We sell home fitness equipment and want a weight bench with barbell rests, a leg developer and an arm curl attachment.
It is for one person training at home, who today needs two or three machines for the same work.

1. Volume is 20,000 a year. It sells at a middle price: cost matters, but the frame must feel solid.
2. It serves a user of up to 120 kg. The barbell weighs up to 240 kg, racked or pressed from the backrest.
3. The barbell's shaft is 28 to 32 mm, with 1,310 mm between its collars. A knock must not throw it off its rests.
4. With the backrest flat, the lowest rest holds the barbell no more than 520 mm above the pad. The rests adjust over at least 350 mm, in steps of 60 mm or less.
5. The backrest goes flat, to a decline of at least 15° and to an incline of at least 30°, without tools.
6. Leg work is done seated and prone, against up to 40 kg of plates. Plates have 50.5 mm bores and measure up to 450 mm across; one-inch plates must fit too. The leg developer swings at least 90° with the arm curl parts off.
7. Arm curls and abdominal pulls use the same plates. The elbows press with up to 450 N. The curl parts come off without tools.
8. The seat top is 430 to 500 mm above the floor.
9. At rest, without loose straps, it takes no more than 2,200 x 1,200 mm of floor. It weighs under 55 kg, so that two people can move it.
10. It stands indoors on a level floor and meets sweat. The buyer bolts it together with hand tools.
11. We have the usual metal furniture shop: presses, laser, welding, machining, tube working and paint. Suppliers cover castings, extrusions, plastics, rubber, wood, textiles, wire goods, plating and standard hardware.

---

## What the loads come to

- **Press.** About 60% of the user lies on the backrest, with the barbell: (0.6 x 120 + 240) x 9.81 = 3,060 N.
- **Racked barbell.** 240 x 9.81 = 2,354 N on two rests. With 110 kg of plates on one end and 11 kg on the other, just before the bar tips, one rest takes about 1,400 N.
- **Seat frame.** As an upper bound, user and barbell together: 3,530 N.
- **Leg lever.** Two 20 kg plates have their centre 310 mm from the pivot: 392 N x 0.31 m = 122 N·m when they are level with it.

## Layout

A wide U-shaped base carries two uprights, 1,000 mm apart. A narrow seat frame runs forward from it to a front post, which carries the leg lever and the curl stand.

| Choice | Taken | Alternative, and why it loses |
|---|---|---|
| Rest spacing | 1,000 mm | 500 mm. With a 20 kg bar and plates 705 mm from its middle, 11 kg on one end tips the bar (20 x 250 / 455). At 1,000 mm it takes 49 kg. |
| Rest height | Tube sliding in the upright, nine holes 50 mm apart | Fixed hooks. A 45 mm lip plus a 32 mm shaft needs at least 77 mm of pitch; the brief allows 60. |
| Backrest support | Loose bar on pegs of the uprights | Prop on a beam below. In decline the rails come down to about 195 mm; a beam on the 83 mm high base reaches 133 mm, leaving about 60 mm for prop and latch. |

## Holding the barbell

Each upright is a 76.2 x 2 mm tube. Its crutch, a 60.3 x 2 mm tube, slides in a ribbed plastic sleeve 180 mm long. Even at the highest setting the crutch fills the whole sleeve.

A pull-pin knob locks it. Its 12 mm pin bears on the 2 mm crutch wall: 2,354 / (12 x 2) = 98 MPa, even if one side had to carry the whole barbell. One turn frees the knob's clamping nose, and the pin then pulls back 12 mm.

The V-shaped cradle takes both ends of the shaft range. A sprung hook swings over the barbell, and its tip catches under the cradle's lip.

## A backrest that rests on a loose bar

Two 25.4 mm square rails hinge behind the seat and lie on the bar. Four pairs of pegs, 190 mm apart, give -19°, 0°, 19° and 35°. The pegs rise at 30°, so the bar rolls against the uprights; a disc at each end keeps it from sliding off.

Bending settles the bar's section. The rails load it 55.7 mm from its middle and the pegs hold it at 500 mm: 1,530 N x 444 mm = 680 N·m. Such benches are commonly proved at 2.5 times the load. A 34.9 x 4.76 mm tube, with a section modulus of 3,010 mm³, would then see 2.5 x 226 = 565 MPa and bend, even in S355. So the bar is a 38 x 6 mm tube with 4,210 mm³, in cold-drawn and stress-relieved E355, which yields at 450 MPa. It sees 162 MPa, and 2.5 x 162 = 405 MPa when proved. A still thicker bar in S355 would lie further out on the pegs, and strain the uprights' thin wall more.

In S235, rails with a 2 mm wall (2.5 x 174 = 435 MPa) and the seat beam (2.5 x 117 = 293 MPa) would yield too. So the rails, the beam and the strut that carries it down to the base are S355, and the rails' wall is 3 mm: 2.5 x 140 = 350 of 355 MPa. That margin is thin, though the sum puts the whole load at mid-span; the thinnest wall supplied is still to be worked out. Bar and rails together weigh about 2 kg more for it.

## One lever for legs, arms and abdomen

An upper arm and a drop arm, both 50.8 x 1.5 mm tube, turn on an M10 bolt in two flanged bushes. The arm sees 122,000 / 2,780 = 44 MPa. Rollers on the drop arm serve leg extensions; rollers on the upper arm serve prone curls.

The weight peg is 25.4 mm across for one-inch plates. A plastic adapter makes it 49.5 mm for the larger bore, and a spring clip holds the plates. The peg sits high enough for a 450 mm plate to clear the floor by about 28 mm.

A rubber buffer between peg and post ends the return. The plates put 392 x 151 / 293 = 202 N on it, with the lever's own weight on top; it is rated 380 N.

For arm curls, a handle pins into a fork at the lever's front, and a padded stand drops into the post. The pad's bolt runs in slots, so the pad can turn to face the rear for abdominal pulls with a strap.

## Materials and processes at 20,000 a year

| Family | Material | Process | What it asks of the shape |
|---|---|---|---|
| Frame tubes | S235; rails, seat beam and strut S355 | Saw, drill, cope, MIG weld, powder coat | Stock sizes; play for paint |
| Base, weight peg, handle | S235 | Mandrel bending | Generous radii; holes clear of bends |
| Saddles, brackets, cheeks, fork | S235, mostly 3.04 mm | Stamp and bend | One thickness, round corners |
| Backrest bar | E355, cold-drawn and stress-relieved | Saw, drill, weld | A vent, as the discs close its ends |
| Knob boss | C10C | Cold heading, tapping | Plain round form |
| Safety hooks | S235 rod | Bending, zinc plating | Inside radius over one diameter |
| Hook springs, plate clip | Spring steel | Coiling, zinc plating | Preload |
| Sleeves, collar, roller caps, adapter | PP | Injection moulding | Draft; narrow guide ribs where play must stay even |
| Peg bumpers, grips | EPDM | Moulding | Bore tighter than the tube |
| Pads | Plywood, foam, vinyl-coated cloth | Rout, mould, sew, staple | A rebate for the hem of seat and backrest |

Bought parts include the pull-pin knobs (M18 x 1.5), star knob, detent pin, sintered bushes, buffer, tube plugs, tee nuts, strap hardware, and mostly standard bolts with lock nuts. Screws that cross a tube to hold a pad or bracket clamp through a steel spacer, so the tube isn't crushed.

## Order of assembly

The factory welds and coats the frames, upholsters the pads, and fits sleeves, bushes, bumpers and plugs. The buyer then:

1. bolts extensions and uprights to the base, and inserts crutches and knobs;
2. lays the bar on its pegs, and bolts on seat frame and post;
3. hinges the rails, and screws on backrest and seat;
4. mounts the lever, the rollers and the adapter;
5. adds curl stand, pad, strap and handle.

## Check against the brief

| Need | Verdict |
|---|---|
| 1. Volume, price | Processes suit the volume; not costed, which must be done before release. Solid feel not shown: sway to be measured on a prototype |
| 2. User and barbell | Holds on sums at nominal wall with a factor of 2.5: bar 162 of 450 MPa; rails 140 of 355 (in decline, 1,530 N x cos 19° at mid-span of 592 mm); seat beam 117 of 355 (3,530 N at mid-span of 775 mm); pegs 93 of 235 (1,530 N / cos 30°, 42 mm from the upright). Rails and pegs (2.5 x 93 = 233 MPa) have under 2% left, and need thicker walls if the sum at minimum wall fails. The upright's 2 mm wall at pegs and boss, the cradle welds and a dropped barbell are to be tested |
| 3. Barbell | Met for width: the rests with their hooks span 1,078 mm, inside 1,310. Hook against a knock to be tested |
| 4. Rest height | Met: 463 mm above the flat pad (limit 520), 400 mm of travel (350 asked), 50 mm steps (limit 60) |
| 5. Backrest | Met: -19° to 35° (-15° to 30° asked), no tools |
| 6. Leg work | Met for size (49.5 mm in 50.5 mm bores, 28 mm under a 450 mm plate) and swing (101°, 90° asked); lever strength holds on sums: arm 44, weight peg 54 of 235 MPa (392 N x 109 mm / 798 mm³); buffer life to be tested |
| 7. Curls and pulls | Stand holds on sums: 34 of 235 MPa at its top hole (450 N x 222 mm / 2,900 mm³), with the elbows at the pad's top; plastic collar and pad friction to be tested. Curls and pulls work the same lever and plates. No tools needed to remove the parts |
| 8. Seat height | 498 mm as drawn, within 430 to 500; tolerances of frame and foam must be worked out against the 2 mm left |
| 9. Floor and mass | Floor met: about 2,000 x 1,080 of 2,200 x 1,200 mm. Mass open until weighed: about 50 kg estimated, against 55 |
| 10. Home use | Hand tools suffice; coated or plated steel. Sweat resistance to be tested |

The seat height is a trade-off. With a pad as thick as the backrest's, 56 mm, the seat would stand at 514 mm, 14 over. Lowering seat, post and lever together by 14 mm would halve the floor clearance under a 450 mm plate. Instead, the seat pad is 40 mm thick: 458 + 40 = 498 mm. That leaves 27 mm of foam on its board, and a 19 mm step up to the flat backrest.

Other weak spots, all still open:

- In decline, the lowest rest is an estimated 630 mm from the shoulders, a long reach. The uprights must be shortened, by an amount to be worked out from the shortest user's arms and at most about 140 mm: they end at 952 mm, and the backrest bar on its top pegs reaches up to 813. The crutches may then need more length, to keep the highest rest for the incline, and the sleeves must clear the welds of the top pegs.
- With the knob slack at the highest setting, the barbell can sway up to about 3 mm: 1 mm of total play over 180 mm, seen 520 mm above the sleeve's middle. The instructions must have the knob tightened first.
- One-inch plates need the adapter taken off with a hex key, and a collar of their own, which must be added to the model.
- Only friction holds the curl pad while it is being turned. It must be worked out against the pad's weight, or a catch added.

## Rests too high for the decline

The model that follows lacks the lower rests. They hold up its release, as the barbell could come down on a user who can barely reach it.

design.py (build123d, millimetres) builds the pieces and their assembly, and ends with product, the parts list, where each made piece names the folder of its shop programs. Its other words: bodies: what moves as one, the first standing still; joins: how the copies of a body hold; joints: a tree, each at 0 in the pose drawn; stops: copies that meet at the end of a range; springs: their two ends; order: each copy with the way it comes from, and how far; show: about six seconds of the product at work; seat: steadied by a rider; carries: the load of its use; yearly: how many are made in a year; spec: the ratings, loads, sizes and flows of such a product. Part 1 of 3:

FILE: design.py
"""Weight bench with barbell rests, leg developer and arm curl attachment. +x runs to the head end."""

from functools import cache
from math import asin, atan2, copysign, cos, degrees, hypot, radians, sin, tan

from build123d import *


# ---------------------------------------------------------------- stock and holes
SHEET, PLATE = 3.04, 4.76  # 11 gauge and 3/16 in
WALL, THIN_WALL = 2, 1.5
TUBE, SMALL_TUBE = 50.8, 25.4
ROD = 7.938
M8_HOLE, M10_HOLE, M12_HOLE, PIVOT_HOLE = 9, 11, 12.5, 10.4
TUBE_HOLE, WELD_HOLE = 26, 25.8  # for a 25.4 tube: painted and pushed through, or bare and welded in
NECK_R, NECK_HOLE = 1.5, 15  # for DIN 603 necks: the corners of a plate's square hole, and the room in the tube behind it
SPACER_D, SPACER_WALL, SPACER_HOLE = 12.7, 1.6, 13  # an M8 screw that crosses a tube clamps through a spacer
CORNER = 6
FIT = 0.5  # play a side between painted pieces
DRAFT, RIB_LAND, RIB_LEAD = 0.6, 6, 3  # of moulded pieces
SQUEEZE, CRUSH = 0.4, 0.2  # interference a side, where a soft piece grips a tube, and where thin ribs press in one
GUIDE_PLAY, SEAT_PLAY = 0.25, 0.05  # a side: between a moulded sleeve and a tube, and where a liner's springy legs lie on one

# ---------------------------------------------------------------- base and uprights
SPAN = 1000
BASE_H, BASE_REACH, BASE_BEND = 69.85, 310, 150
FOOT_W, FOOT_T, FOOT_Y = 38.1, 12.7, 330  # the bolt heads under the base clear the floor by 4.7
BASE_TOP = FOOT_T + BASE_H
EXTENSION_L, EXTENSION_MITRE = 265, 30
SHOE_W, SHOE_SLOPE, SHOE_TOE = 60, 98, 40
SADDLE_L, SADDLE_LEG = 140, 68
TOP_BOLT_X, SIDE_BOLT_X = 55, 43
UPRIGHT_D, UPRIGHT_Z, UPRIGHT_TOP = 76.2, 15, 952
NOTCH_W, NOTCH_H = 58.2, BASE_TOP + SHEET - UPRIGHT_Z
PEGS, PEG_Z, PEG_PITCH, PEG_RISE, PEG_L, PEG_EARS = 4, 173, 190, 30, 64, 3
BUMPER_D, BUMPER_L, BUMPER_END = 32, 38, 4
BAR_D, BAR_L, DISC_D, BAR_PEG = 38, 1064, 48, 2
BAR_WALL, BAR_VENT = 6, 470
VENT, PILOT = 4, 10  # holes that let air out, and that lead a strip through its die

# ---------------------------------------------------------------- crutches
CRUTCH_D, CRUTCH_L, CRUTCH_Z = 60.325, 660, 1120
CRUTCH_STEPS, CRUTCH_PITCH, CRUTCH_HOLE = range(-2, 7), 50, 13  # the barbell lies 980 to 1380 above the floor
CRUTCH_DOWN, CRUTCH_OUT = 107, 590  # down onto the sleeve, and lifted out
KNOB_Z, KNOB_SLACK, KNOB_TURNS, KNOB_PULL = 922, 360, 15, 12  # one turn frees the crutch, and the knob then pulls its pin back
SLEEVE_L, SLEEVE_WALL, SLEEVE_LIP, SLEEVE_HOLE = 180, 2.2, 3, 24
SLEEVE_RIBS, SLEEVE_RINGS, SLEEVE_LANE = 8, 13, 26  # ribs guide the crutch, rings seat in the upright, and a lane passes the boss
BOSS_D, BOSS_L, BOSS_SPIGOT, BOSS_HOLE, BOSS_SEAT = 28.575, 16, 23.8, 24, 4.8  # the spigot stands 0.9 into the sleeve's hole, which snaps over it
BARREL_D, BARREL_PITCH, BARREL_L, BARREL_AF, BARREL_HEX, TIP_D, TIP_L = 18, 1.5, 32, 21, 8, 12, 10
KNOB_D, KNOB_H, KNOB_WALL, KNOB_HUB, KNOB_LOBES = 56, 24, 3, 28, 10
CRADLE_W, CRADLE_BACK, CRADLE_LIP, CRADLE_R, CRADLE_CORNER = 63.5, 175, 63, 22, 13
BACK_RISE, LIP_RISE, CRADLE_DROP = 60, 45, 85  # the V takes a barbell shaft of 28 to 32; its flat back covers the crutch's mitre
RIB_R, RIB_H, RIB_END = 28, 2.2, 30  # shallow, so that the weld closes the hollow behind it
GUIDE_D, GUIDE_HOLE, GUIDE_L, GUIDE_IN, GUIDE_Z = 15.875, 16, 74, 35, -33
GUIDE_BORES = [(12.3, 18), (11.2, 58), (8.2, GUIDE_L)]  # for washer, spring and shank
HOOK_R, HOOK_OUT, HOOK_TIP_Y, HOOK_SHANK, HOOK_PULL = 14, 56, 22, 33, 12
HOOK_ARCH, HOOK_TIP = (-45, 35), (-85, -5.5)
HOOK_SCREW, HOOK_TAPPED = 6, 14
HOOK_PIN_D, HOOK_PIN_L = 2.5, 16  # the hook's shoulder: it seats on the guide's end, and keeps the bend 7 clear of the bore
HOOK_PIN_Y = GUIDE_IN + HOOK_PIN_D / 2
SPRING_D, SPRING_WIRE, SPRING_COILS, SPRING_FREE = 10.6, 1, 18, 86  # 22 N fitted, 29 N pulled
SPRING_L = GUIDE_BORES[1][1] - (GUIDE_L - GUIDE_IN - HOOK_SHANK)

# ---------------------------------------------------------------- seat frame and post
POST_X, POST_TOP, POST_FOOT = -1085, 582, 60
BEAM_TOP, BEAM_FALL = 458, 48
BEAM_Z, BEAM_FRONT = BEAM_TOP - TUBE / 2, POST_X + TUBE / 2 + PLATE
STRUT_L = (BEAM_Z - BASE_TOP - SHEET) / sin(radians(BEAM_FALL))
STRUT_AHEAD, STRUT_TOE, STRUT_MITRE = 15.5, 15, 16  # notched over its foot, the strut is welded all round, to the top and to the front lip
STRUT_LIP, RELIEF_R, RELIEF_AT = STRUT_AHEAD - TUBE / 2 - FIT - SHEET, 9, 8.1  # the notch's corner clears the foot's bend
KNEE_X = -BASE_REACH - STRUT_AHEAD - STRUT_L * cos(radians(BEAM_FALL))
CHANNEL_L, CHANNEL_LIP, CHANNEL_BOLT_Y = 120, 25, 44  # the lips are deep enough for the weld at the strut's toe
FLANGE_L, FLANGE_Z, FLANGE_BOLT = 102, 408, 24
HINGE_D, HINGE_WALL, HINGE_L, HINGE_Z = 19.05, 3.2, 85, 448
HINGE_X = KNEE_X + (TUBE + HINGE_D) / 2 / sin(radians(BEAM_FALL)) - (HINGE_Z - BEAM_Z) / tan(radians(BEAM_FALL))
HINGE_HOLE = 19.4
GUSSET = [(-80, -8, 6), (6, 22, 15), (36, -38, 8), (-60, -24, 6)]  # x, z from the hinge, corner radius
RAIL_L, RAIL_NOSE, RAIL_WALL, RAIL_SCREWS = 756, 21, 3, (85, 685)
RAIL_Y = HINGE_L / 2 + FIT + SMALL_TUBE / 2
BRACKET_X, BRACKET_W, BRACKET_LEG, BRACKET_SCREW_Y, SEAT_SCREW_X = -785, 38, 48, 60, -945
POST_ROLLER_Z, STAND_KNOB_Z = 485, 545
PIVOT_X, PIVOT_Z = -1169, 528
EAR_X, EAR_R = PIVOT_X - POST_X, 25
CHEEK = [(20, EAR_R, 4), (EAR_X - EAR_R, EAR_R, 24), (EAR_X - EAR_R, -EAR_R, 24), (-36, -EAR_R, 8), (-36, -66, 10), (20, -66, 4)]  # x from the post, z from the pivot
JOGGLE_X, JOGGLE_L, CHEEK_HOLE = -40, 14, 27
COLLAR_W, COLLAR_H, COLLAR_WALL = 56.5, 20, 2.2
LINER_L, LINER_LEG, LINER_PAD, LINER_SLOT = 75, 28, 12, 20  # four legs reach into the post: they guide the stand at its mouth, and pads between their ends guide it below
BARB_W, BARB_L, BARB_BITE, BARB_Z, BARB_HOLE = 4, 4, 0.6, -10, 7  # its skirt snaps into two holes of the post

# ---------------------------------------------------------------- leg lever (x back along the upper arm, from the pivot)
ARM_RISE, ARM_FRONT, ARM_TAIL, ARM_ROLLER = 15, 376, 30, 292
DROP_X, DROP_BOTTOM, DROP_ROLLER_Z, WEIGHT_Z = -1188, 170, 203, 235
DROP_TOP = PIVOT_Z + (PIVOT_X - DROP_X) * tan(radians(ARM_RISE))
DROP_EARS, STEM_EARS = 14, 6  # coped ends stop this far short of the other tube's axis
BUSH_BORE, BUSH_D, BUSH_L, BUSH_FLANGE, BUSH_T = 10, 16, 10, 22, 3
HUB_D, HUB_WALL, HUB_L, HUB_HOLE = 22.225, 3.3, 54, 22.5
FORK_GAP = HUB_L + 2 * BUSH_T + 1  # with end play
PLUG_HEAD, PLUG_DEEP = 4, 13
BUFFER_D, BUFFER_D2, BUFFER_H, BUFFER_STUD, BUFFER_L, BUFFER_PLATE = 30, 25.2, 20, 8, 20, 2  # the lever comes down on this
WEIGHT_REAR = POST_X - TUBE / 2 - BUFFER_H - PLUG_HEAD
WEIGHT_BEND_X, WEIGHT_BEND_R, WEIGHT_L, STOP_AT, STOP_D = -1236, 50, 232, 36, 64  # 25.4 peg for standard plates
ADAPTER_D, ADAPTER_L, ADAPTER_FLANGE, ADAPTER_WALL = 49.5, 205, 62, 2.5  # for Olympic plates of 50.5 bore
LOCK_D, LOCK_L, LOCK_AT, LOCK_BOSS, LOCK_TURNS = 8, 16, 170, 14, 4  # a set screw, sunk in the adapter's underside, clamps the peg
DOG_D, DOG_L, DOG_HOLE = 5.5, 4, 6  # its ISO 4028 dog point stands in a hole of the peg
CLIP_AT, CLIP_WIRE, CLIP_PITCH, CLIP_TURNS, CLIP_SPREAD = 97, 4, 4.8, 2, 27
CLIP_ARM, CLIP_FOLD, CLIP_R, CLIP_FOLD_R = 62, 32, 8, 6
PIN_AT, RETAINER_AT, RETAINER_L = (-474, -75), (-428, -81), TUBE + 2 * SHEET
FORK = [(-325, 0, 4), (-371, 0, 4), (-371, -58, 20), (-491, -58, 16), (-491, -92, 16), (-325, -92, 50)]
PIN_D, PIN_HOLE, PIN_KNOB, PIN_KNOB_L = 10, 10.2, 20, 22  # the holes for a 10 detent pin are drilled in line after welding
ROLLER_D, ROLLER_WAIST, ROLLER_L, ROLLER_BAND = 100, 88, 177, 16
ROLLER_YS = TUBE / 2 + SHEET, TUBE / 2 + SHEET, TUBE / 2 + FIT  # beside the post's cheeks, the fork plates and the bare drop arm
CAP_D, CAP_DISH, CAP_H, CAP_DEEP, CAP_WALL = 62, 34, 6, 20, 1.5  # the thin stem gives between its ribs, and springs against the tube
ROLLER_END = max(ROLLER_YS) + ROLLER_L

# ---------------------------------------------------------------- curl handle (from its pin)
STEM_RISE, STEM_REACH, STEM_R = 125, 220, 65
EYE_WALL, EYE_L = 4.9, 43
CROSSBAR_HALF, CROSSBAR_SWEEP, CROSSBAR_KINKS, CROSSBAR_R = 275, 70, (40, 105), 45
GRIP_D, GRIP_L, GRIP_END = 31, 152, 5

# ---------------------------------------------------------------- pads (x along the board, z from its underside)
PAD_H, PAD_EDGE, COVER_T, BOARD_T = 56, 8, 1, 12
HEM, REBATE = 20, 2
STAPLE_PITCH = 75
SEAM_R, SEAM_DEEP, SEAM_IN = 3, 1.5, 24
SEAT_X, BACKREST_X = -1010, 15
SEAT = dict(height=40, length=355, side=[(10, 128), (200, 154), (345, 142)], corner=32, hem_z=REBATE, vee=None)
BACKREST = dict(height=PAD_H, length=760, side=[(12, 142), (300, 153), (738, 106)], corner=32, hem_z=REBATE, vee=(490, 505))
SEAT_NUTS = [(SEAT_SCREW_X - SEAT_X, 0), *[(BRACKET_X - SEAT_X, s * BRACKET_SCREW_Y) for s in (-1, 1)]]
BACKREST_NUTS = [(x - BACKREST_X, s * RAIL_Y) for x in RAIL_SCREWS for s in (-1, 1)]
CURL_AT, CURL_SLOPE = (-1041, 855), 45
ROLL_R, CURL_L, CURL_TOP_W, CURL_LOW_W, CURL_CORNER, CURL_NOTCH = 42, 255, 476, 404, 28, (42, 165)
CURL_VEE, CURL_HEM_X = 48, -58
CURL_NUTS = [(x, s * 45) for x in (-156, -72) for s in (-1, 1)]  # a pair each side of the bolt

# ---------------------------------------------------------------- curl stand, whose pad turns to face the rear for abdominal work with the strap
STAND_W, STAND_L, STAND_TOP = 41.275, 227, 725
STAND_HOLES, STAND_PITCH, STAND_NOTCH = 3, 20, (28, 40)
STAND_DROP, STAND_OUT = STAND_TOP - STAND_L + STAND_NOTCH[1] - POST_ROLLER_Z - SMALL_TUBE / 2, 600  # down onto the roller tube, and lifted out
HEAD_GAP, HEAD_FRONT, SLOT_W, SLOT_L, SLOT_DROP = 50, 70, 10.6, 55, 34  # the cheeks carry the bracket 50 to each side of its bolt
TRACK_X, TRACK_DEPTH = -110, 24  # the bracket's bolt, along the pad and under the bracket
MOUNT_LOW, MOUNT_HIGH, MOUNT_W, MOUNT_EAR, MOUNT_NOTCH = 60, 50, 116, 30, 40
TIE_D, GLIDE_D, GLIDE_T = 6.35, 30, 2.5
STAR_STUD, STAR_HUB, STAR_HOLE, STAND_TURNS = 60, 18, 19, 42

# ---------------------------------------------------------------- strap (from the tip of its ring)
WEB_W, WEB_T, WEB_L, WEB_RETURN, WEB_JOG, STITCH_GAP = 40, 1.5, 568, 230, 12, 0.1
RING_WIRE, RING_W, RING_L = 4, 47, 28
SLIDER_X, SLIDER_BAR, SLIDER_PITCH = -141, 5, 11
CROTCH_X, LEG_SPREAD, LEG_L, LEG_W, LEG_TAIL, LEG_R = -548, 30, 220, 19, 18, 2
TWIST_X, TWIST_SLANT, TWIST_ANGLE = 90, 8, 85
LOOP_L, LOOP_W, LOOP_LAP, HANDLE_L = 80, 150, 30, 130
SNAP_L, SNAP_WIRE, SNAP_WIDE, SNAP_EYE, SNAP_RIVET, SNAP_TIP = 60, 6, 30, 9, 10, 33  # as DIN 5299 C
SNAP_DROOP, STRAP_RISE = 8, 1

# ---------------------------------------------------------------- fasteners
WASHERS = {6: (6.4, 12, 1.6), 8: (8.4, 16, 1.6), 10: (10.5, 20, 2), 12: (13, 24, 2.5)}  # ISO 7089
NUTS = {8: (13, 6.8, 9.2), 10: (16, 8.4, 11.4), 12: (18, 10.8, 14.4)}  # ISO 7040
BUTTONS = {8: (14, 4.4, 5), 10: (17.5, 5.5, 6)}  # ISO 7380
WELD_NUT_AF, WELD_NUT_H, TEE_HOLE = 17, 8, 10
AXLE_THREAD = 20  # short, so that cheeks, ears and rails all bear on the plain shank of their bolt

UP, DOWN = (Align.CENTER, Align.CENTER, Align.MIN), (Align.CENTER, Align.CENTER, Align.MAX)
SIDES = (-1, 1)


# ================================================================ shapes that many pieces share
def polar(length, angle):
    return Vector(length * cos(radians(angle)), length * sin(radians(angle)))


def outline(corners):
    """A face from (x, y, corner radius)."""
    with BuildSketch() as face:
        with BuildLine():
            FilletPolyline(*[c[:2] for c in corners], radius=[c[2] for c in corners], close=True)
        make_face()
    return face.sketch


def oblong(length, width, radius=CORNER):
    return [(x * length / 2, y * width / 2, radius) for x, y in ((-1, -1), (1, -1), (1, 1), (-1, 1))]


def rod_section(d):
    with BuildSketch() as section:
        Circle(d / 2)
    return section.sketch


def ring_section(d, wall):
    with BuildSketch() as section:
        Circle(d / 2)
        Circle(d / 2 - wall, mode=Mode.SUBTRACT)
    return section.sketch


def box_section(w, wall=WALL, h=None):
    with BuildSketch() as section:
        RectangleRounded(w, h or w, 2 * wall)
        RectangleRounded(w - 2 * wall, (h or w) - 2 * wall, wall, mode=Mode.SUBTRACT)
    return section.sketch


def sawn(section, start, end, mitres=(0, 0)):
    """A length of stock along z; a mitre leans its cut about y."""
    with BuildPart() as length:
        with BuildSketch(Plane.XY.offset(start - 100)):
            add(section)
        extrude(amount=end - start + 200)
        for z, mitre, keep in zip((start, end), mitres, (Keep.TOP, Keep.BOTTOM)):
            split(bisect_by=Plane((0, 0, z), z_dir=(-tan(radians(mitre)), 0, 1)), keep=keep)
    return length.part


def bent(section, corners, radius, across):
    """A section along a path with round corners; the section's x starts along `across`."""
    with BuildPart() as length:
        with BuildLine():
            FilletPolyline(*corners, radius=radius)
        with BuildSketch(Plane(corners[0], x_dir=across, z_dir=Vector(corners[1]) - Vector(corners[0]))):
            add(section)
        sweep()
    return length.part


def strip_section(width, t=SHEET):
    with BuildSketch() as section:
        Rectangle(width, t)
    return section.sketch


def channel(length, gap, leg):
    """A U of sheet along x, open downward, the inside of its back on z = 0."""
    y, z = (gap + SHEET) / 2, SHEET / 2
    return bent(strip_section(length), [(0, -y, -leg), (0, -y, z), (0, y, z), (0, y, -leg)], 1.5 * SHEET, (1, 0, 0))


def bolt_plate(length, reach, t=SHEET, square=False):
    """A backing plate with two M10 holes."""
    with BuildPart() as plate:
        with BuildSketch():
            RectangleRounded(length, TUBE, CORNER)
            with GridLocations(2 * reach, 0, 2, 1):
                if square:
                    RectangleRounded(M10_HOLE, M10_HOLE, NECK_R, mode=Mode.SUBTRACT)
                else:
                    Circle(M10_HOLE / 2, mode=Mode.SUBTRACT)
        extrude(amount=t)
    return plate.part


def moulded_rib(root, crest, width, length):
    """A moulded rib that hangs from z = 0 on a wall at x = root: straight where it bears, then with draft and a lead-in."""
    lean = tan(radians(DRAFT))
    with BuildPart() as rib:
        with BuildSketch(Plane.XZ):
            Polygon((root, 0), (crest, 0), (crest, -RIB_LAND), (crest + copysign((length - RIB_LAND) * lean, root - crest), RIB_LEAD - length), (root, -length), align=None)
        extrude(amount=width, both=True)
        with BuildSketch(Plane.YZ):
            Polygon((-width / 2, 0), (width / 2, 0), (width / 2 - length * lean, -length), (length * lean - width / 2, -length), align=None)
        extrude(amount=2 * crest, mode=Mode.INTERSECT)
    return rib.part


def cone(d, height, align=UP, inside=False):
    """A moulded round with draft: d at z = 0, and narrower (a bore: wider) away from there."""
    far = d / 2 + (1 if inside else -1) * height * tan(radians(DRAFT))
    return Solid.make_cone(d / 2, far, height, Plane(origin=(0, 0, 0), z_dir=(0, 0, 1 if align == UP else -1)))


# ================================================================ base and uprights
BASE_PATH = [(0, -SPAN / 2, 0), (-BASE_REACH, -SPAN / 2, 0), (-BASE_REACH, SPAN / 2, 0), (0, SPAN / 2, 0)]
BASE_HOLES = [(x, s * y) for x, y in ((-TOP_BOLT_X, SPAN / 2), (-BASE_REACH, CHANNEL_BOLT_Y)) for s in SIDES]


def make_base():
    with BuildPart() as base:
        add(bent(box_section(TUBE, h=BASE_H), BASE_PATH, BASE_BEND, (0, 1, 0)))
        with Locations(*[Pos(x, y, -BASE_H / 2) * Rot(180, 0, 0) for x, y in BASE_HOLES]):
            CounterBoreHole(M10_HOLE / 2, NECK_HOLE / 2, 2 * WALL)
        with Locations(Plane.XZ), Locations((-SIDE_BOLT_X, 0)):
            Hole(NECK_HOLE / 2)
    return base.part


def make_base_foot():
    with BuildPart() as foot:
        Box(FOOT_W, TUBE, FOOT_T, align=UP)
    return foot.part


def make_extension():
    with BuildPart() as tube:
        add(sawn(box_section(BASE_H, h=TUBE), 0, EXTENSION_L, (0, EXTENSION_MITRE)))
        with Locations(Plane.YZ * Pos(0, TOP_BOLT_X, BASE_H / 2)):
            CounterBoreHole(M10_HOLE / 2, NECK_HOLE / 2, 2 * WALL)
        with Locations(Plane.XZ * Pos(0, SIDE_BOLT_X)):
            Hole(NECK_HOLE / 2)
    return tube.part


def make_extension_shoe():
    heel, top = Vector(0, SHEET / 2), Vector(0, SHEET / 2) + polar(SHOE_SLOPE, 90 + EXTENSION_MITRE)
    with BuildPart() as shoe:
        add(bent(strip_section(SHOE_W), [(SHOE_TOE, 0, heel.Y), (0, 0, heel.Y), (top.X, 0, top.Y)], 1.5 * SHEET, (0, 1, 0)))
        ends = [e for e in shoe.edges().filter_by(GeomType.LINE) if abs(e.length - SHEET) < 0.01]
        fillet(ends, CORNER)
    return shoe.part


def make_saddle():
    with BuildPart() as saddle:
        add(channel(SADDLE_L, TUBE + 2 * FIT, SADDLE_LEG))
        fillet(saddle.edges().filter_by(Axis.Y).group_by(Axis.Z)[0], CORNER / 2)
        with GridLocations(2 * TOP_BOLT_X, 0, 2, 1):
            Hole(M10_HOLE / 2)
        with BuildSketch(Plane.XZ):
            with Locations(*[(s * SIDE_BOLT_X, -BASE_H / 2) for s in SIDES]):
                RectangleRounded(M10_HOLE, M10_HOLE, NECK_R)
        extrude(amount=TUBE, both=True, mode=Mode.SUBTRACT)
    return saddle.part


def make_upright_plate():
    return bolt_plate(SADDLE_L, TOP_BOLT_X, square=True)

def make_upright():
    with BuildPart() as tube:
        add(sawn(ring_section(UPRIGHT_D, WALL), 0, UPRIGHT_TOP - UPRIGHT_Z))
        with BuildSketch(Plane.YZ):
            RectangleRounded(NOTCH_W, 2 * NOTCH_H, CORNER)
        extrude(amount=UPRIGHT_D, both=True, mode=Mode.SUBTRACT)
        with Locations(Plane.YZ * Pos(0, KNOB_Z - UPRIGHT_Z, UPRIGHT_D / 2)):
            Hole(BOSS_HOLE / 2, 10)
    return tube.part


def make_peg():
    with BuildPart() as peg:
        add(sawn(ring_section(SMALL_TUBE, WALL), -PEG_EARS, PEG_L, (PEG_RISE, 0)))
        with Locations(Rot(0, 90 - PEG_RISE, 0) * Pos(UPRIGHT_D / 2, 0, 0)):
            Cylinder(UPRIGHT_D / 2, 2 * UPRIGHT_D, mode=Mode.SUBTRACT)
    return peg.part


def make_bumper():
    with BuildPart() as bumper:
        Cylinder(BUMPER_D / 2, BUMPER_L, align=UP)
        fillet(bumper.edges().sort_by(Axis.Z)[-1], BUMPER_END)
        Cylinder(SMALL_TUBE / 2 - SQUEEZE, BUMPER_L - BUMPER_END, align=UP, mode=Mode.SUBTRACT)  # stretched over the peg
        Hole(VENT / 2)
    return bumper.part

def make_backrest_bar():
    with BuildPart() as bar:
        add(sawn(ring_section(BAR_D, BAR_WALL), -BAR_L / 2, BAR_L / 2))
        with Locations(Plane.YZ * Pos(0, BAR_VENT, BAR_D / 2)):
            Hole(VENT / 2, 2 * BAR_WALL)
    return bar.part


def make_bar_disc():
    with BuildPart() as disc:
        Cylinder(DISC_D / 2, SHEET, align=UP)
    return disc.part


# ================================================================ crutches
def make_knob_boss():
    with BuildPart() as boss:
        Cylinder(BOSS_D / 2, BOSS_L, align=UP)
        chamfer(boss.edges().sort_by(Axis.Z)[-1], 1)
        Cylinder(BOSS_SPIGOT / 2, BOSS_SEAT, align=DOWN)
        Hole(BARREL_D / 2)
    return boss.part


SLEEVE_BORE = CRUTCH_D + 2 * GUIDE_PLAY


def sleeve_room():
    """The sleeve's bore, with draft between ribs whose crests run parallel to the crutch."""
    length = SLEEVE_L + SLEEVE_LIP
    with BuildPart() as rib:
        with BuildSketch(Plane.XZ):
            Polygon((-1.7, 0), (1.7, 0), (0.8, length), (-0.8, length), align=None)
        extrude(amount=UPRIGHT_D / 2)
        Cylinder(SLEEVE_BORE / 2, length, align=UP, mode=Mode.SUBTRACT)
    with BuildPart() as room:
        add(cone(SLEEVE_BORE + 0.2, length, inside=True))
        with PolarLocations(0, SLEEVE_RIBS):
            add(rib.part, mode=Mode.SUBTRACT)
    return room.part.moved(Pos(0, 0, -SLEEVE_L))


def make_crutch_sleeve():
    with BuildPart() as sleeve:
        with BuildSketch(Plane.XZ), Locations((SLEEVE_BORE / 2, -SLEEVE_L / 2)), GridLocations(0, (SLEEVE_L - 10) / (SLEEVE_RINGS - 1), 1, SLEEVE_RINGS):
            crest = (UPRIGHT_D - SLEEVE_BORE) / 2 - WALL - GUIDE_PLAY
            Polygon((0, -SLEEVE_WALL * 0.7), (crest, -SLEEVE_WALL * 0.4), (crest, SLEEVE_WALL * 0.4), (0, SLEEVE_WALL * 0.7), align=None)
        revolve(axis=Axis.Z)
        with Locations((UPRIGHT_D / 2, 0, 0)):
            Box(SLEEVE_LANE / 2, SLEEVE_LANE, SLEEVE_L, align=DOWN, mode=Mode.SUBTRACT)
        with Locations((0, 0, -SLEEVE_L)):
            add(cone(SLEEVE_BORE + 2 * SLEEVE_WALL, SLEEVE_L, inside=True))
        Cylinder(UPRIGHT_D / 2, SLEEVE_LIP, align=UP)
        add(sleeve_room(), mode=Mode.SUBTRACT)
        with Locations(Plane.YZ * Pos(0, KNOB_Z - UPRIGHT_TOP, UPRIGHT_D / 2)):
            Hole(SLEEVE_HOLE / 2, 12)
    return sleeve.part


CRUTCH_STOPS = [KNOB_Z - CRUTCH_Z - (CRUTCH_HOLE - TIP_D) / 2 - k * CRUTCH_PITCH for k in CRUTCH_STEPS]


def make_crutch():
    with BuildPart() as tube:
        add(sawn(ring_section(CRUTCH_D, WALL), -CRUTCH_L, 0, (0, BACK_RISE)))
        with Locations(Plane.YZ.offset(CRUTCH_D / 2)), Locations(*[(0, z) for z in CRUTCH_STOPS]):
            Hole(CRUTCH_HOLE / 2, 10)
        with Locations(Plane.XZ), Locations((0, GUIDE_Z)):
            Hole(GUIDE_HOLE / 2)
    return tube.part


VEE = (180 - BACK_RISE - LIP_RISE) / 2  # half the angle of the cradle's V


def vee(inset, back, lip):
    """End of the back, corner and end of the lip, `inset` above the cradle's underside. The V opens to +z."""
    corner, skip = Vector(0, inset / sin(radians(VEE))), inset / tan(radians(VEE))
    return [corner + polar(back - skip, 90 - VEE), corner, corner + polar(lip - skip, 90 + VEE)]


def cradle_die(inset):
    """All that lies under the cradle's face `inset` above its underside, rib included."""
    far, sunk = CRADLE_BACK + 20, PLATE + RIB_H - RIB_R
    back, corner, lip = [(p.X, p.Y) for p in vee(inset, far, CRADLE_LIP + 20)]
    rib = [Vector(p.X, 0, p.Y) for p in vee(sunk, CRADLE_BACK - RIB_END, CRADLE_LIP + 15)]
    with BuildPart() as die:
        with BuildSketch(Plane.XZ):
            add(outline([(*back, 0), (*corner, CRADLE_R - inset), (*lip, 0), (-far, lip[1], 0), (-far, -60, 0), (far, -60, 0), (far, back[1], 0)]))
        extrude(amount=CRADLE_W, both=True)
        add(bent(rod_section(2 * (RIB_R - PLATE + inset)), rib, CRADLE_R - sunk, (0, 1, 0)))
        with Locations(Plane(rib[0], x_dir=(0, 1, 0), z_dir=rib[0] - rib[1])):
            Sphere(RIB_R - PLATE + inset, 0, 90, align=UP)
    return die.part


def make_cradle():
    back, _, lip = vee(0, CRADLE_BACK, CRADLE_LIP)
    with BuildPart() as blank:
        for s, length in ((1, CRADLE_BACK), (-1, CRADLE_LIP)):
            with BuildSketch(Plane((0, 0, 0), x_dir=(0, 1, 0), z_dir=(-s * cos(radians(VEE)), 0, sin(radians(VEE))))):
                Rectangle(CRADLE_W, 2 * length)
            extrude(amount=CRADLE_R)
        with BuildSketch(), Locations(((back.X + lip.X) / 2, 0)):
            RectangleRounded(back.X - lip.X, CRADLE_W, CRADLE_CORNER)
        extrude(amount=CRADLE_BACK, mode=Mode.INTERSECT)
    with BuildPart() as cradle:
        add(cradle_die(PLATE))
        add(cradle_die(0), mode=Mode.SUBTRACT)
        add(blank.part, mode=Mode.INTERSECT)
    return cradle.part


def make_hook_guide():
    with BuildPart() as guide:
        Cylinder(GUIDE_D / 2, GUIDE_L, align=DOWN)
        for d, depth in GUIDE_BORES:
            Hole(d / 2, depth)
    return guide.part


def hook_path(side):
    return [(0, -side * HOOK_SHANK, 0), *[(x, side * HOOK_OUT, z) for x, z in ((0, 0), HOOK_ARCH, HOOK_TIP)], (HOOK_TIP[0], side * HOOK_TIP_Y, HOOK_TIP[1])]


def safety_hook(side):
    with BuildPart() as hook:
        add(bent(rod_section(ROD), hook_path(side), HOOK_R, (1, 0, 0)))
        with Locations(Plane.XZ.offset(side * HOOK_SHANK)):
            Hole(HOOK_SCREW / 2, HOOK_TAPPED)
        with Locations((0, side * HOOK_PIN_Y, ROD / 2)):
            Hole(HOOK_PIN_D / 2, ROD)
    return hook.part


def make_left_hook():
    return safety_hook(1)


def make_right_hook():
    return safety_hook(-1)


def make_hook_spring():
    return sawn(ring_section(SPRING_D, SPRING_WIRE), 0, SPRING_L)


# ================================================================ seat frame and post
def make_seat_beam():
    with BuildPart() as beam:
        add(sawn(box_section(TUBE), 0, KNEE_X - BEAM_FRONT, (0, -BEAM_FALL / 2)))
        with Locations(Plane.YZ * Pos(0, SEAT_SCREW_X - BEAM_FRONT, TUBE / 2), Plane.XZ * Pos(0, BRACKET_X - BEAM_FRONT, TUBE / 2)):
            CounterBoreHole(M8_HOLE / 2, SPACER_HOLE / 2, 2 * WALL)
    return beam.part


def make_strut():
    with BuildPart() as strut:
        add(sawn(box_section(TUBE), 0, STRUT_L + STRUT_TOE, (BEAM_FALL / 2, -STRUT_MITRE)))
        with BuildSketch(Plane.XZ * Pos(0, STRUT_L) * Rot(0, 0, 90 + BEAM_FALL) * Pos(STRUT_LIP, 0)):
            RectangleRounded(2 * TUBE, TUBE, RELIEF_R, align=(Align.MIN, Align.MAX))
            with Locations((RELIEF_AT, -RELIEF_AT)):
                Circle(RELIEF_R)
        extrude(amount=TUBE, both=True, mode=Mode.SUBTRACT)
    return strut.part


def make_strut_foot():
    with BuildPart() as foot:
        add(channel(CHANNEL_L, TUBE + 2 * FIT, CHANNEL_LIP))
        fillet(foot.edges().filter_by(Axis.Y).group_by(Axis.Z)[0], CORNER / 2)
        with GridLocations(2 * CHANNEL_BOLT_Y, 0, 2, 1):
            Hole(M10_HOLE / 2)
    return foot.part


def make_strut_plate():
    return bolt_plate(CHANNEL_L, CHANNEL_BOLT_Y, square=True)


def make_post_plate():
    """The beam's flange, and the backing plate in front of the post."""
    return bolt_plate(FLANGE_L, FLANGE_BOLT, PLATE)


def make_gusset():
    with BuildPart() as gusset:
        with BuildSketch():
            add(outline(GUSSET))
            Circle(HINGE_HOLE / 2, mode=Mode.SUBTRACT)
        extrude(amount=SHEET / 2, both=True)
    return gusset.part


def make_hinge_tube():
    return sawn(ring_section(HINGE_D, HINGE_WALL), -HINGE_L / 2, HINGE_L / 2)


def make_rail():
    with BuildPart() as rail:
        add(sawn(box_section(SMALL_TUBE, RAIL_WALL), -RAIL_NOSE, RAIL_L - RAIL_NOSE))
        with Locations(Plane.XZ):
            Hole(M12_HOLE / 2)
        with Locations(*[Plane.YZ * Pos(0, z, SMALL_TUBE / 2) for z in RAIL_SCREWS]):
            CounterBoreHole(M8_HOLE / 2, SPACER_HOLE / 2, 2 * WALL)
    return rail.part


def make_beam_spacer():
    return sawn(ring_section(SPACER_D, SPACER_WALL), WALL - TUBE, 0)


def make_rail_spacer():
    return sawn(ring_section(SPACER_D, SPACER_WALL), RAIL_WALL - SMALL_TUBE, 0)


def make_seat_bracket():
    mid = SHEET / 2
    with BuildPart() as bracket:
        add(bent(strip_section(BRACKET_W), [(0, BRACKET_LEG, -mid), (0, mid, -mid), (0, mid, -BRACKET_LEG)], 1.5 * SHEET, (1, 0, 0)))
        fillet([e for e in bracket.edges().filter_by(GeomType.LINE) if abs(e.length - SHEET) < 0.01], CORNER)
        with Locations(Pos(0, BRACKET_SCREW_Y - TUBE / 2), Plane.XZ * Pos(0, -TUBE / 2)):
            Hole(M8_HOLE / 2, 2 * SHEET)
    return bracket.part


POST_HOLES = [FLANGE_Z - FLANGE_BOLT, FLANGE_Z + FLANGE_BOLT, STAND_KNOB_Z]
BARB_HOLE_Z = POST_TOP + BARB_Z + 0.2 - BARB_HOLE / 2 * cos(asin(BARB_W / BARB_HOLE))


def make_post():
    with BuildPart() as post:
        add(sawn(box_section(TUBE), SHEET, POST_TOP))
        with Locations(Plane.YZ), Locations(*[(0, z) for z in POST_HOLES]):
            Hole(M10_HOLE / 2)
        with Locations(Plane.XZ * Pos(0, POST_ROLLER_Z)):
            Hole(TUBE_HOLE / 2)
        with Locations(Plane.XZ * Pos(0, BARB_HOLE_Z)):
            Hole(BARB_HOLE / 2)
        with Locations(Plane.YZ * Pos(0, STAND_KNOB_Z, TUBE / 2)):  # the knob's hub reaches through to the stand
            Hole(STAR_HOLE / 2, 10)
    return post.part


def make_post_foot():
    with BuildPart() as foot:
        with BuildSketch():
            RectangleRounded(POST_FOOT, POST_FOOT, CORNER)
        extrude(amount=SHEET)
    return foot.part


def post_cheek(side):
    near, far = side * (TUBE + SHEET) / 2, side * (FORK_GAP + SHEET) / 2
    with BuildPart() as cheek:
        with BuildSketch(Plane.XZ):
            add(outline(CHEEK))
            with Locations((EAR_X, 0)):
                Circle(PIVOT_HOLE / 2, mode=Mode.SUBTRACT)
            with Locations((0, POST_ROLLER_Z - PIVOT_Z)):
                Circle(CHEEK_HOLE / 2, mode=Mode.SUBTRACT)
        extrude(amount=TUBE, both=True)
        add(bent(strip_section(200), [(50, near, 0), (JOGGLE_X, near, 0), (JOGGLE_X - JOGGLE_L, far, 0), (-150, far, 0)], 1.5 * SHEET, (0, 0, 1)), mode=Mode.INTERSECT)
    return cheek.part


def make_left_cheek():
    return post_cheek(-1)


def make_right_cheek():
    return post_cheek(1)


LINER_BORE, LINER_W = STAND_W + 2 * GUIDE_PLAY, TUBE - 2 * (WALL + SEAT_PLAY)


def liner(z, height, taper=DRAFT):
    """Fills the gap between post and stand at z, and thins away from there."""
    with BuildPart() as ring:
        for size, radius, lean, mode in ((LINER_W, 2 * WALL, taper, Mode.ADD), (LINER_BORE, 2 * WALL + GUIDE_PLAY, -taper, Mode.SUBTRACT)):
            with BuildSketch(Plane.XY.offset(z)):
                RectangleRounded(size, size, radius)
            extrude(amount=height, taper=lean, mode=mode)
    return ring.part


def liner_corners(z, height):
    """The room between the liner's legs."""
    side = (LINER_W - LINER_LEG) / 2 + 0.1
    with BuildPart() as corners:
        with BuildSketch(Plane.XY.offset(z)), GridLocations(LINER_LEG + side, LINER_LEG + side, 2, 2):
            RectangleRounded(side, side, 1)
        extrude(amount=height, taper=-copysign(DRAFT, height))
    return corners.part


def collar_windows():
    """Over each pad and each barb the collar is open from above."""
    with BuildPart() as windows:
        add(liner_corners(LINER_PAD - LINER_L, LINER_L - LINER_PAD + COLLAR_WALL))
        with BuildSketch(Plane.XY.offset(BARB_Z)), GridLocations(0, TUBE - 1, 1, 2):
            Rectangle(BARB_W + 1, 2)
        extrude(amount=COLLAR_WALL - BARB_Z, taper=-DRAFT)
    return windows.part


def make_post_collar():
    with BuildPart() as collar:
        with BuildSketch(Plane.XY.offset(COLLAR_WALL - COLLAR_H)):
            RectangleRounded(COLLAR_W, COLLAR_W, CORNER)
        extrude(amount=COLLAR_H, taper=DRAFT)
        fillet(collar.faces().sort_by(Axis.Z)[-1].edges(), 1.5)
        with BuildSketch():
            RectangleRounded(TUBE + FIT, TUBE + FIT, 2 * WALL)
        extrude(amount=-COLLAR_H, taper=-DRAFT, mode=Mode.SUBTRACT)
        with BuildSketch():
            RectangleRounded(LINER_BORE, LINER_BORE, 2 * WALL + GUIDE_PLAY)
        extrude(amount=COLLAR_WALL, mode=Mode.SUBTRACT)
        add(liner(0, -LINER_L))
        with BuildSketch(Plane.YZ):  # a slot in front and behind, for the stand's knob
            with Locations((0, -LINER_L)):
                SlotCenterPoint((0, 0), (0, LINER_L + STAND_KNOB_Z - POST_TOP), LINER_SLOT)
        extrude(amount=TUBE, both=True, mode=Mode.SUBTRACT)
        with BuildSketch(Plane.YZ):
            for s in SIDES:
                Polygon(*[(s * (TUBE / 2 + y), BARB_Z + z) for y, z in ((-BARB_BITE, 0), (-BARB_BITE, -1), (1, -BARB_L), (1, 0))][::s], align=None)
        extrude(amount=BARB_W / 2, both=True)
        add(collar_windows(), mode=Mode.SUBTRACT)
        for height, taper in ((-LINER_PAD, DRAFT), (RIB_LEAD, 15)):  # the pads, and their lead-in
            add(liner(LINER_PAD - LINER_L, height, taper) & liner_corners(LINER_PAD - LINER_L, height))
    return collar.part


# ================================================================ leg lever
def make_upper_arm():
    with BuildPart() as arm:
        add(sawn(ring_section(TUBE, THIN_WALL), -ARM_FRONT, ARM_TAIL))
        with Locations(Plane.XZ):
            Hole(HUB_HOLE / 2)
            with Locations((0, -ARM_ROLLER)):
                Hole(TUBE_HOLE / 2)
    return arm.part


def make_drop_arm():
    with BuildPart() as arm:
        add(sawn(ring_section(TUBE, THIN_WALL), DROP_BOTTOM - DROP_TOP, -DROP_EARS, (0, -ARM_RISE)))
        with Locations(Rot(0, 90 + ARM_RISE, 0)):
            Cylinder(TUBE / 2, 2 * TUBE, mode=Mode.SUBTRACT)
        with Locations(Plane.XZ * Pos(0, DROP_ROLLER_Z - DROP_TOP)):
            Hole(TUBE_HOLE / 2)
        with Locations(Plane.YZ * Pos(0, WEIGHT_Z - DROP_TOP)):
            Hole(WELD_HOLE / 2)
    return arm.part


def bush_tube(d, wall, length):
    with BuildPart() as tube:
        add(sawn(ring_section(d, wall), -length / 2, length / 2))
        Hole(BUSH_D / 2)  # reamed H7
    return tube.part


def make_lever_hub():
    return bush_tube(HUB_D, HUB_WALL, HUB_L)


WEIGHT_TIP = polar(WEIGHT_L, 180 - ARM_RISE)
WEIGHT_PATH = [(WEIGHT_REAR - WEIGHT_BEND_X, 0, 0), (0, 0, 0), (WEIGHT_TIP.X, 0, WEIGHT_TIP.Y)]
LOCK_HOLE = Plane(Rot(0, ARM_RISE - 90, 0) * Pos(-SMALL_TUBE / 2, 0, STOP_AT + SHEET + LOCK_AT) * Rot(0, -90, 0))


def make_weight_peg():
    with BuildPart() as peg:
        add(bent(ring_section(SMALL_TUBE, WALL), WEIGHT_PATH, WEIGHT_BEND_R, (0, 1, 0)))
        with Locations(LOCK_HOLE):
            Hole(DOG_HOLE / 2, 3 * WALL)
    return peg.part


def make_stop_disc():
    with BuildPart() as disc:
        Cylinder(STOP_D / 2, SHEET, align=UP)
        Hole(WELD_HOLE / 2)
    return disc.part


FORK_HOLES = [(PIN_AT, PIN_HOLE), (RETAINER_AT, 8.2)]


def make_fork_plate():
    with BuildPart() as plate:
        with BuildSketch():
            add(outline(FORK))
            for at, d in FORK_HOLES:
                with Locations(at):
                    Circle(d / 2, mode=Mode.SUBTRACT)
        extrude(amount=SHEET / 2, both=True)
    return plate.part


def make_retainer():
    with BuildPart() as rod:
        Cylinder(ROD / 2, RETAINER_L)
    return rod.part


def make_roller_tube():
    return sawn(ring_section(SMALL_TUBE, THIN_WALL), -ROLLER_END, ROLLER_END)


ROLLER_BORE = SMALL_TUBE - 2  # the foam grips its tube

def make_roller():
    r, bore = ROLLER_D / 2, ROLLER_BORE / 2
    with BuildPart() as roller:
        with BuildSketch(Plane.XZ) as profile:
            with BuildLine():
                Polyline((r, ROLLER_BAND), (r, 0), (bore, 0), (bore, ROLLER_L), (r, ROLLER_L), (r, ROLLER_L - ROLLER_BAND))
                ThreePointArc((r, ROLLER_L - ROLLER_BAND), (ROLLER_WAIST / 2, ROLLER_L / 2), (r, ROLLER_BAND))
            make_face()
            corners = profile.vertices().group_by(Axis.X)[-1].sort_by(Axis.Y)
            fillet([corners[0], corners[-1]], ROLLER_BAND / 2)
        revolve(axis=Axis.Z)
    return roller.part


def make_roller_cap():
    bore, rim, dish = SMALL_TUBE / 2 - THIN_WALL, CAP_D / 2, CAP_DISH / 2
    plug, lean = bore - 0.6, CAP_DEEP * tan(radians(DRAFT))
    with BuildPart() as cap:
        with BuildSketch(Plane.XZ):
            Polygon((0, 0), (plug - lean - CAP_WALL - lean, 0), (plug - lean - CAP_WALL, -CAP_DEEP), (plug - lean, -CAP_DEEP), (plug, 0), (dish - 1.2, 0),
                    (dish + 1.8, CAP_H - CAP_WALL), (rim - 8.5, CAP_H - CAP_WALL), (rim - 1.3, 0), (rim, 0), (rim, 1), (rim - 8, CAP_H), (dish + 1, CAP_H), (dish - 2, CAP_WALL), (0, CAP_WALL), align=None)
        revolve(axis=Axis.Z)
        with PolarLocations(0, 6):
            add(moulded_rib(plug - 1, bore + CRUSH, CAP_WALL, CAP_DEEP))
    return cap.part

def adapter_room():
    """The adapter's hollow, between six ribs that slide on the peg."""
    depth = ADAPTER_L - ADAPTER_WALL
    with BuildPart() as room:
        add(cone(ADAPTER_D - 2 * ADAPTER_WALL + 1, depth))
        with BuildPart(mode=Mode.PRIVATE) as rib:
            with BuildSketch(Plane.XZ):
                Polygon((-0.45, 0), (0.45, 0), (1.6, depth), (-1.6, depth), align=None)
            extrude(amount=ADAPTER_D / 2)
            Cylinder(TUBE_HOLE / 2, depth, align=UP, mode=Mode.SUBTRACT)
        with PolarLocations(0, 6, start_angle=30):
            add(rib.part, mode=Mode.SUBTRACT)
        with BuildSketch(Plane.YZ.offset(-TUBE_HOLE / 2)):  # the set screw's boss runs on to the closed end
            SlotCenterPoint((0, ADAPTER_L), (0, LOCK_AT), LOCK_BOSS)
        extrude(amount=-ADAPTER_D / 2, mode=Mode.SUBTRACT)
    return room.part


def olympic_sleeve(lock_hole):
    with BuildPart() as adapter:
        Cylinder(ADAPTER_D / 2, ADAPTER_L, align=UP)
        fillet(adapter.edges().sort_by(Axis.Z)[-1], ADAPTER_WALL)
        Cylinder(ADAPTER_FLANGE / 2, ADAPTER_WALL, align=UP)
        with Locations((0, 0, ADAPTER_WALL)):
            Cone(ADAPTER_FLANGE / 2, ADAPTER_D / 2, 1.5, align=UP)
        add(adapter_room(), mode=Mode.SUBTRACT)
        with BuildSketch(Plane.YZ.offset(-TUBE_HOLE / 2 - ADAPTER_WALL)), Locations((0, (LOCK_AT + ADAPTER_L) / 2 + 1.5)):  # cored out, to keep the wall even
            RectangleRounded(LOCK_D, ADAPTER_L - LOCK_AT - 11, 2)
        extrude(amount=-ADAPTER_D / 2, taper=-1, mode=Mode.SUBTRACT)
        with Locations(Pos(-ADAPTER_D / 2, 0, LOCK_AT) * Rot(0, -90, 0)):
            Hole(lock_hole / 2, LOCK_L)
    return adapter.part


def make_adapter():
    return olympic_sleeve(LOCK_D)


COIL_R, CLIP_PRELOAD = (ADAPTER_D + CLIP_WIRE) / 2 - 0.2, 25  # wound so many degrees tighter than it sits, it grips the adapter
COIL_LAP = 60  # the coil runs on past its full turns, so that squeezing the arms opens it
COIL_ANGLE = 360 * CLIP_TURNS + COIL_LAP
ARM_BEND = 90 + COIL_LAP / 2 - CLIP_SPREAD


def clip_arm(end):
    """The middle line of an arm, from the start (-1) or the end (1) of the coil."""
    turned = COIL_ANGLE * (end > 0)
    out, on = polar(1, turned), polar(end, turned + 90)
    with BuildLine(Plane(out * COIL_R + Vector(0, 0, CLIP_PITCH * turned / 360), x_dir=on, z_dir=on.cross(out))) as line:
        turn = JernArc((0, 0), (1, 0), CLIP_R, ARM_BEND)
        arm = PolarLine(turn @ 1, CLIP_ARM, ARM_BEND)
        fold = JernArc(arm @ 1, arm % 1, CLIP_FOLD_R, 180)
        PolarLine(fold @ 1, CLIP_FOLD, ARM_BEND + 180)
    return line.wire()


def make_spring_clip():
    with BuildPart() as clip:
        with BuildLine():
            Helix(CLIP_PITCH, CLIP_PITCH * COIL_ANGLE / 360, COIL_R)
        with BuildSketch(Plane.XZ * Pos(COIL_R, 0)):
            Circle(CLIP_WIRE / 2)
        sweep(is_frenet=True)
        for arm in map(clip_arm, SIDES):
            with BuildSketch(Plane(arm @ 0, z_dir=arm % 0)):
                Circle(CLIP_WIRE / 2)
            sweep(path=arm)
    return clip.part


# ================================================================ curl handle
STEM_PATH = [(0, STEM_EARS, 0), (0, STEM_RISE, 0), (STEM_REACH - STEM_EARS, STEM_RISE, 0)]
STEM_COPES = [(0, 0), (STEM_REACH, STEM_RISE)]
CROSSBAR_PATH = [(x, s * y, 0) for s in SIDES for x, y in [(0, CROSSBAR_KINKS[0]), (CROSSBAR_SWEEP, CROSSBAR_KINKS[1]), (CROSSBAR_SWEEP, CROSSBAR_HALF)][::s]]


def make_handle_stem():
    with BuildPart() as stem:
        add(bent(ring_section(SMALL_TUBE, WALL), STEM_PATH, STEM_R, (0, 0, 1)))
        with Locations(*STEM_COPES):
            Cylinder(SMALL_TUBE / 2, TUBE, mode=Mode.SUBTRACT)
    return stem.part


def make_handle_eye():
    return bush_tube(SMALL_TUBE, EYE_WALL, EYE_L)


def make_crossbar():
    return bent(ring_section(SMALL_TUBE, WALL), CROSSBAR_PATH, CROSSBAR_R, (0, 0, 1))


def make_grip():
    with BuildPart() as grip:
        Cylinder(GRIP_D / 2, GRIP_L, align=UP)
        fillet(grip.edges().sort_by(Axis.Z)[-1], 8)
        Cylinder(SMALL_TUBE / 2 - SQUEEZE, GRIP_L - GRIP_END, align=UP, mode=Mode.SUBTRACT)  # stretched over the tube
    return grip.part


# ================================================================ pads
def pad_outline(pad, inset):
    with BuildSketch() as face:
        with BuildLine():
            side = ThreePointArc(*pad["side"])
            Line((0, 0), side @ 0)
            Line(side @ 1, (pad["length"], 0))
            mirror(about=Plane.XZ)
        make_face()
        fillet([v for v in face.vertices() if abs(v.Y) > 1], pad["corner"])
        fillet([v for v in face.vertices() if abs(v.Y) < 1], 3 * pad["corner"])
        if inset:
            offset(amount=-inset)
    return face.sketch


def seam(plane, corners, radius, inset, deep=SEAM_DEEP):
    """The furrow that a sewn seam draws into the top of a pad."""
    path = [plane.from_local_coords(p) + Vector(0, 0, PAD_H + SEAM_R - deep) for p in corners]
    return bent(rod_section(2 * (SEAM_R + inset)), path, radius, plane.z_dir)


def flat_pad(pad, inset):
    """Seat or backrest, `inset` under the outside of its cover."""
    low = pad["hem_z"] - COVER_T + inset
    panel = Edge.make_three_point_arc(*[(x, y - SEAM_IN) for x, y in pad["side"]])
    with BuildPart() as body:
        with BuildSketch(Plane.XY.offset(low)):
            add(pad_outline(pad, inset))
        extrude(amount=pad["height"] - inset - low)
        fillet(body.faces().filter_by(Plane.XY).edges(), PAD_EDGE - inset)
        for s in SIDES:  # the seams of the side panels
            with BuildSketch(Plane.YZ * Pos(s * panel.arc_center.Y, pad["height"] + SEAM_R - SEAM_DEEP, panel.arc_center.X) * Pos(s * panel.radius, 0)):
                Circle(SEAM_R + inset)
            furrow = revolve(axis=Axis((panel.arc_center.X, s * panel.arc_center.Y, 0), (0, 0, 1)), revolution_arc=180, mode=Mode.PRIVATE)
            add(furrow.rotate(Axis((panel.arc_center.X, s * panel.arc_center.Y, 0), (0, 0, 1)), -90), mode=Mode.SUBTRACT)
        with Locations((SEAM_DEEP - SEAM_R, 0, 0)):  # the band round the edge is closed at the foot end
            Cylinder(SEAM_R + inset, 3 * PAD_H, mode=Mode.SUBTRACT)
        if pad["vee"]:
            ends, tip = pad["vee"]
            y = panel.intersect(Plane.YZ.offset(ends))[0].Y
            add(seam(Plane.XY, [(ends, -y), (tip, 0), (ends, y)], 40, inset, SEAM_DEEP - 0.3), mode=Mode.SUBTRACT)
    return body.part


def curl_outline(inset, top=2 * ROLL_R):
    deep, wide = CURL_NOTCH
    half = lambda x: CURL_TOP_W / 2 + x * (CURL_TOP_W - CURL_LOW_W) / 2 / CURL_L
    side = [(-CURL_L, wide / 2, 40), (-CURL_L, half(-CURL_L), CURL_CORNER), (top + inset, half(top + inset), inset + CORNER)]
    with BuildSketch() as face:
        add(outline([(x, -y, r) for x, y, r in side] + side[::-1] + [(deep - CURL_L, 0, 20)]))
        if inset:
            offset(amount=-inset)
    return face.sketch


def curl_pad(inset):
    """The curl pad with the roll along its top, `inset` under the outside of its cover."""
    low, far = inset - COVER_T, -CURL_L - 10
    with BuildPart() as body:
        with BuildSketch(Plane.XZ) as profile:
            Polygon((far, low), (0, low), (0, PAD_H - inset), (far, PAD_H - inset), align=None)
            with Locations((0, PAD_H - ROLL_R)):
                Circle(ROLL_R - inset)
            fillet([v for v in profile.vertices() if abs(v.Y - low) < 0.01 and v.X > far], 10 + inset)
        extrude(amount=CURL_TOP_W, both=True)
        with BuildSketch():
            add(curl_outline(inset))
        extrude(amount=2 * PAD_H, both=True, mode=Mode.INTERSECT)
        faces = body.faces().sort_by(SortBy.AREA)[-2:]
        fillet([e for f in faces for e in f.edges() if e.center().X < -CURL_L + 1], PAD_EDGE - inset)
        y, over = CURL_TOP_W / 2 - SEAM_IN, ROLL_R + SEAM_R - SEAM_DEEP
        for s in SIDES:  # the seams of the side panels run on over the roll
            along = Vector(CURL_L, s * (CURL_TOP_W - CURL_LOW_W) / 2)
            panel = Plane((0, s * y, 0), x_dir=along, z_dir=along.cross(Vector(0, 0, 1)))
            add(seam(panel, [(2 * far, 0), (over + 0.4, 0), (over + 0.4, -2 * ROLL_R)], over, inset), mode=Mode.SUBTRACT)
        add(seam(Plane.XY, [(-12, 2 - y), (-CURL_VEE, 0), (-12, y - 2)], 40, inset, SEAM_DEEP - 0.3), mode=Mode.SUBTRACT)
        with Locations(Plane.XZ * Pos(-4, PAD_H + SEAM_R - SEAM_DEEP + 0.3)):  # the roll's own panel begins here
            Cylinder(SEAM_R + inset, 2 * y, mode=Mode.SUBTRACT)
    return body.part


CURL_BOARD_X = 15
PADS = {
    "seat": (lambda inset: flat_pad(SEAT, inset), pad_outline(SEAT, PAD_EDGE), pad_outline(SEAT, PAD_EDGE + HEM), SEAT_NUTS, REBATE),
    "backrest": (lambda inset: flat_pad(BACKREST, inset), pad_outline(BACKREST, PAD_EDGE), pad_outline(BACKREST, PAD_EDGE + HEM), BACKREST_NUTS, REBATE),
    "curl": (curl_pad, curl_outline(PAD_EDGE, CURL_BOARD_X), curl_outline(PAD_EDGE + HEM, CURL_HEM_X), CURL_NUTS, 0),
}


@cache
def pad_body(name, inset):
    return PADS[name][0](inset)


def board(name):
    _, edge, window, nuts, rebate = PADS[name]
    with BuildPart() as plywood:
        with BuildSketch(Plane.XY.offset(rebate)):
            add(edge)
        extrude(amount=BOARD_T - rebate)
        if rebate:  # the hem and its staples lie above the face that bears on the frame
            with BuildSketch():
                add(window)
            extrude(amount=rebate)
        with Locations(*nuts):
            Hole(TEE_HOLE / 2)
    return plywood.part


def cushion(name):
    _, edge, _, _, rebate = PADS[name]
    with BuildPart() as foam:
        add(pad_body(name, COVER_T))
        with BuildSketch(Plane.XY.offset(BOARD_T)):
            add(edge)
        extrude(amount=-BOARD_T, mode=Mode.SUBTRACT)
        split(bisect_by=Plane.XY.offset(rebate))
    return foam.part


@cache
def cover(name):
    _, _, window, _, rebate = PADS[name]
    with BuildPart() as cloth:
        add(pad_body(name, 0))
        add(pad_body(name, COVER_T), mode=Mode.SUBTRACT)
        with BuildSketch(Plane.XY.offset(rebate)):
            add(window)
        extrude(amount=2 * COVER_T, both=True, mode=Mode.SUBTRACT)
    return cloth.part


def make_seat_board():
    return board("seat")


def make_seat_foam():
    return cushion("seat")


def make_seat_cover():
    return cover("seat")


def make_backrest_board():
    return board("backrest")


def make_backrest_foam():
    return cushion("backrest")


def make_backrest_cover():
    return cover("backrest")
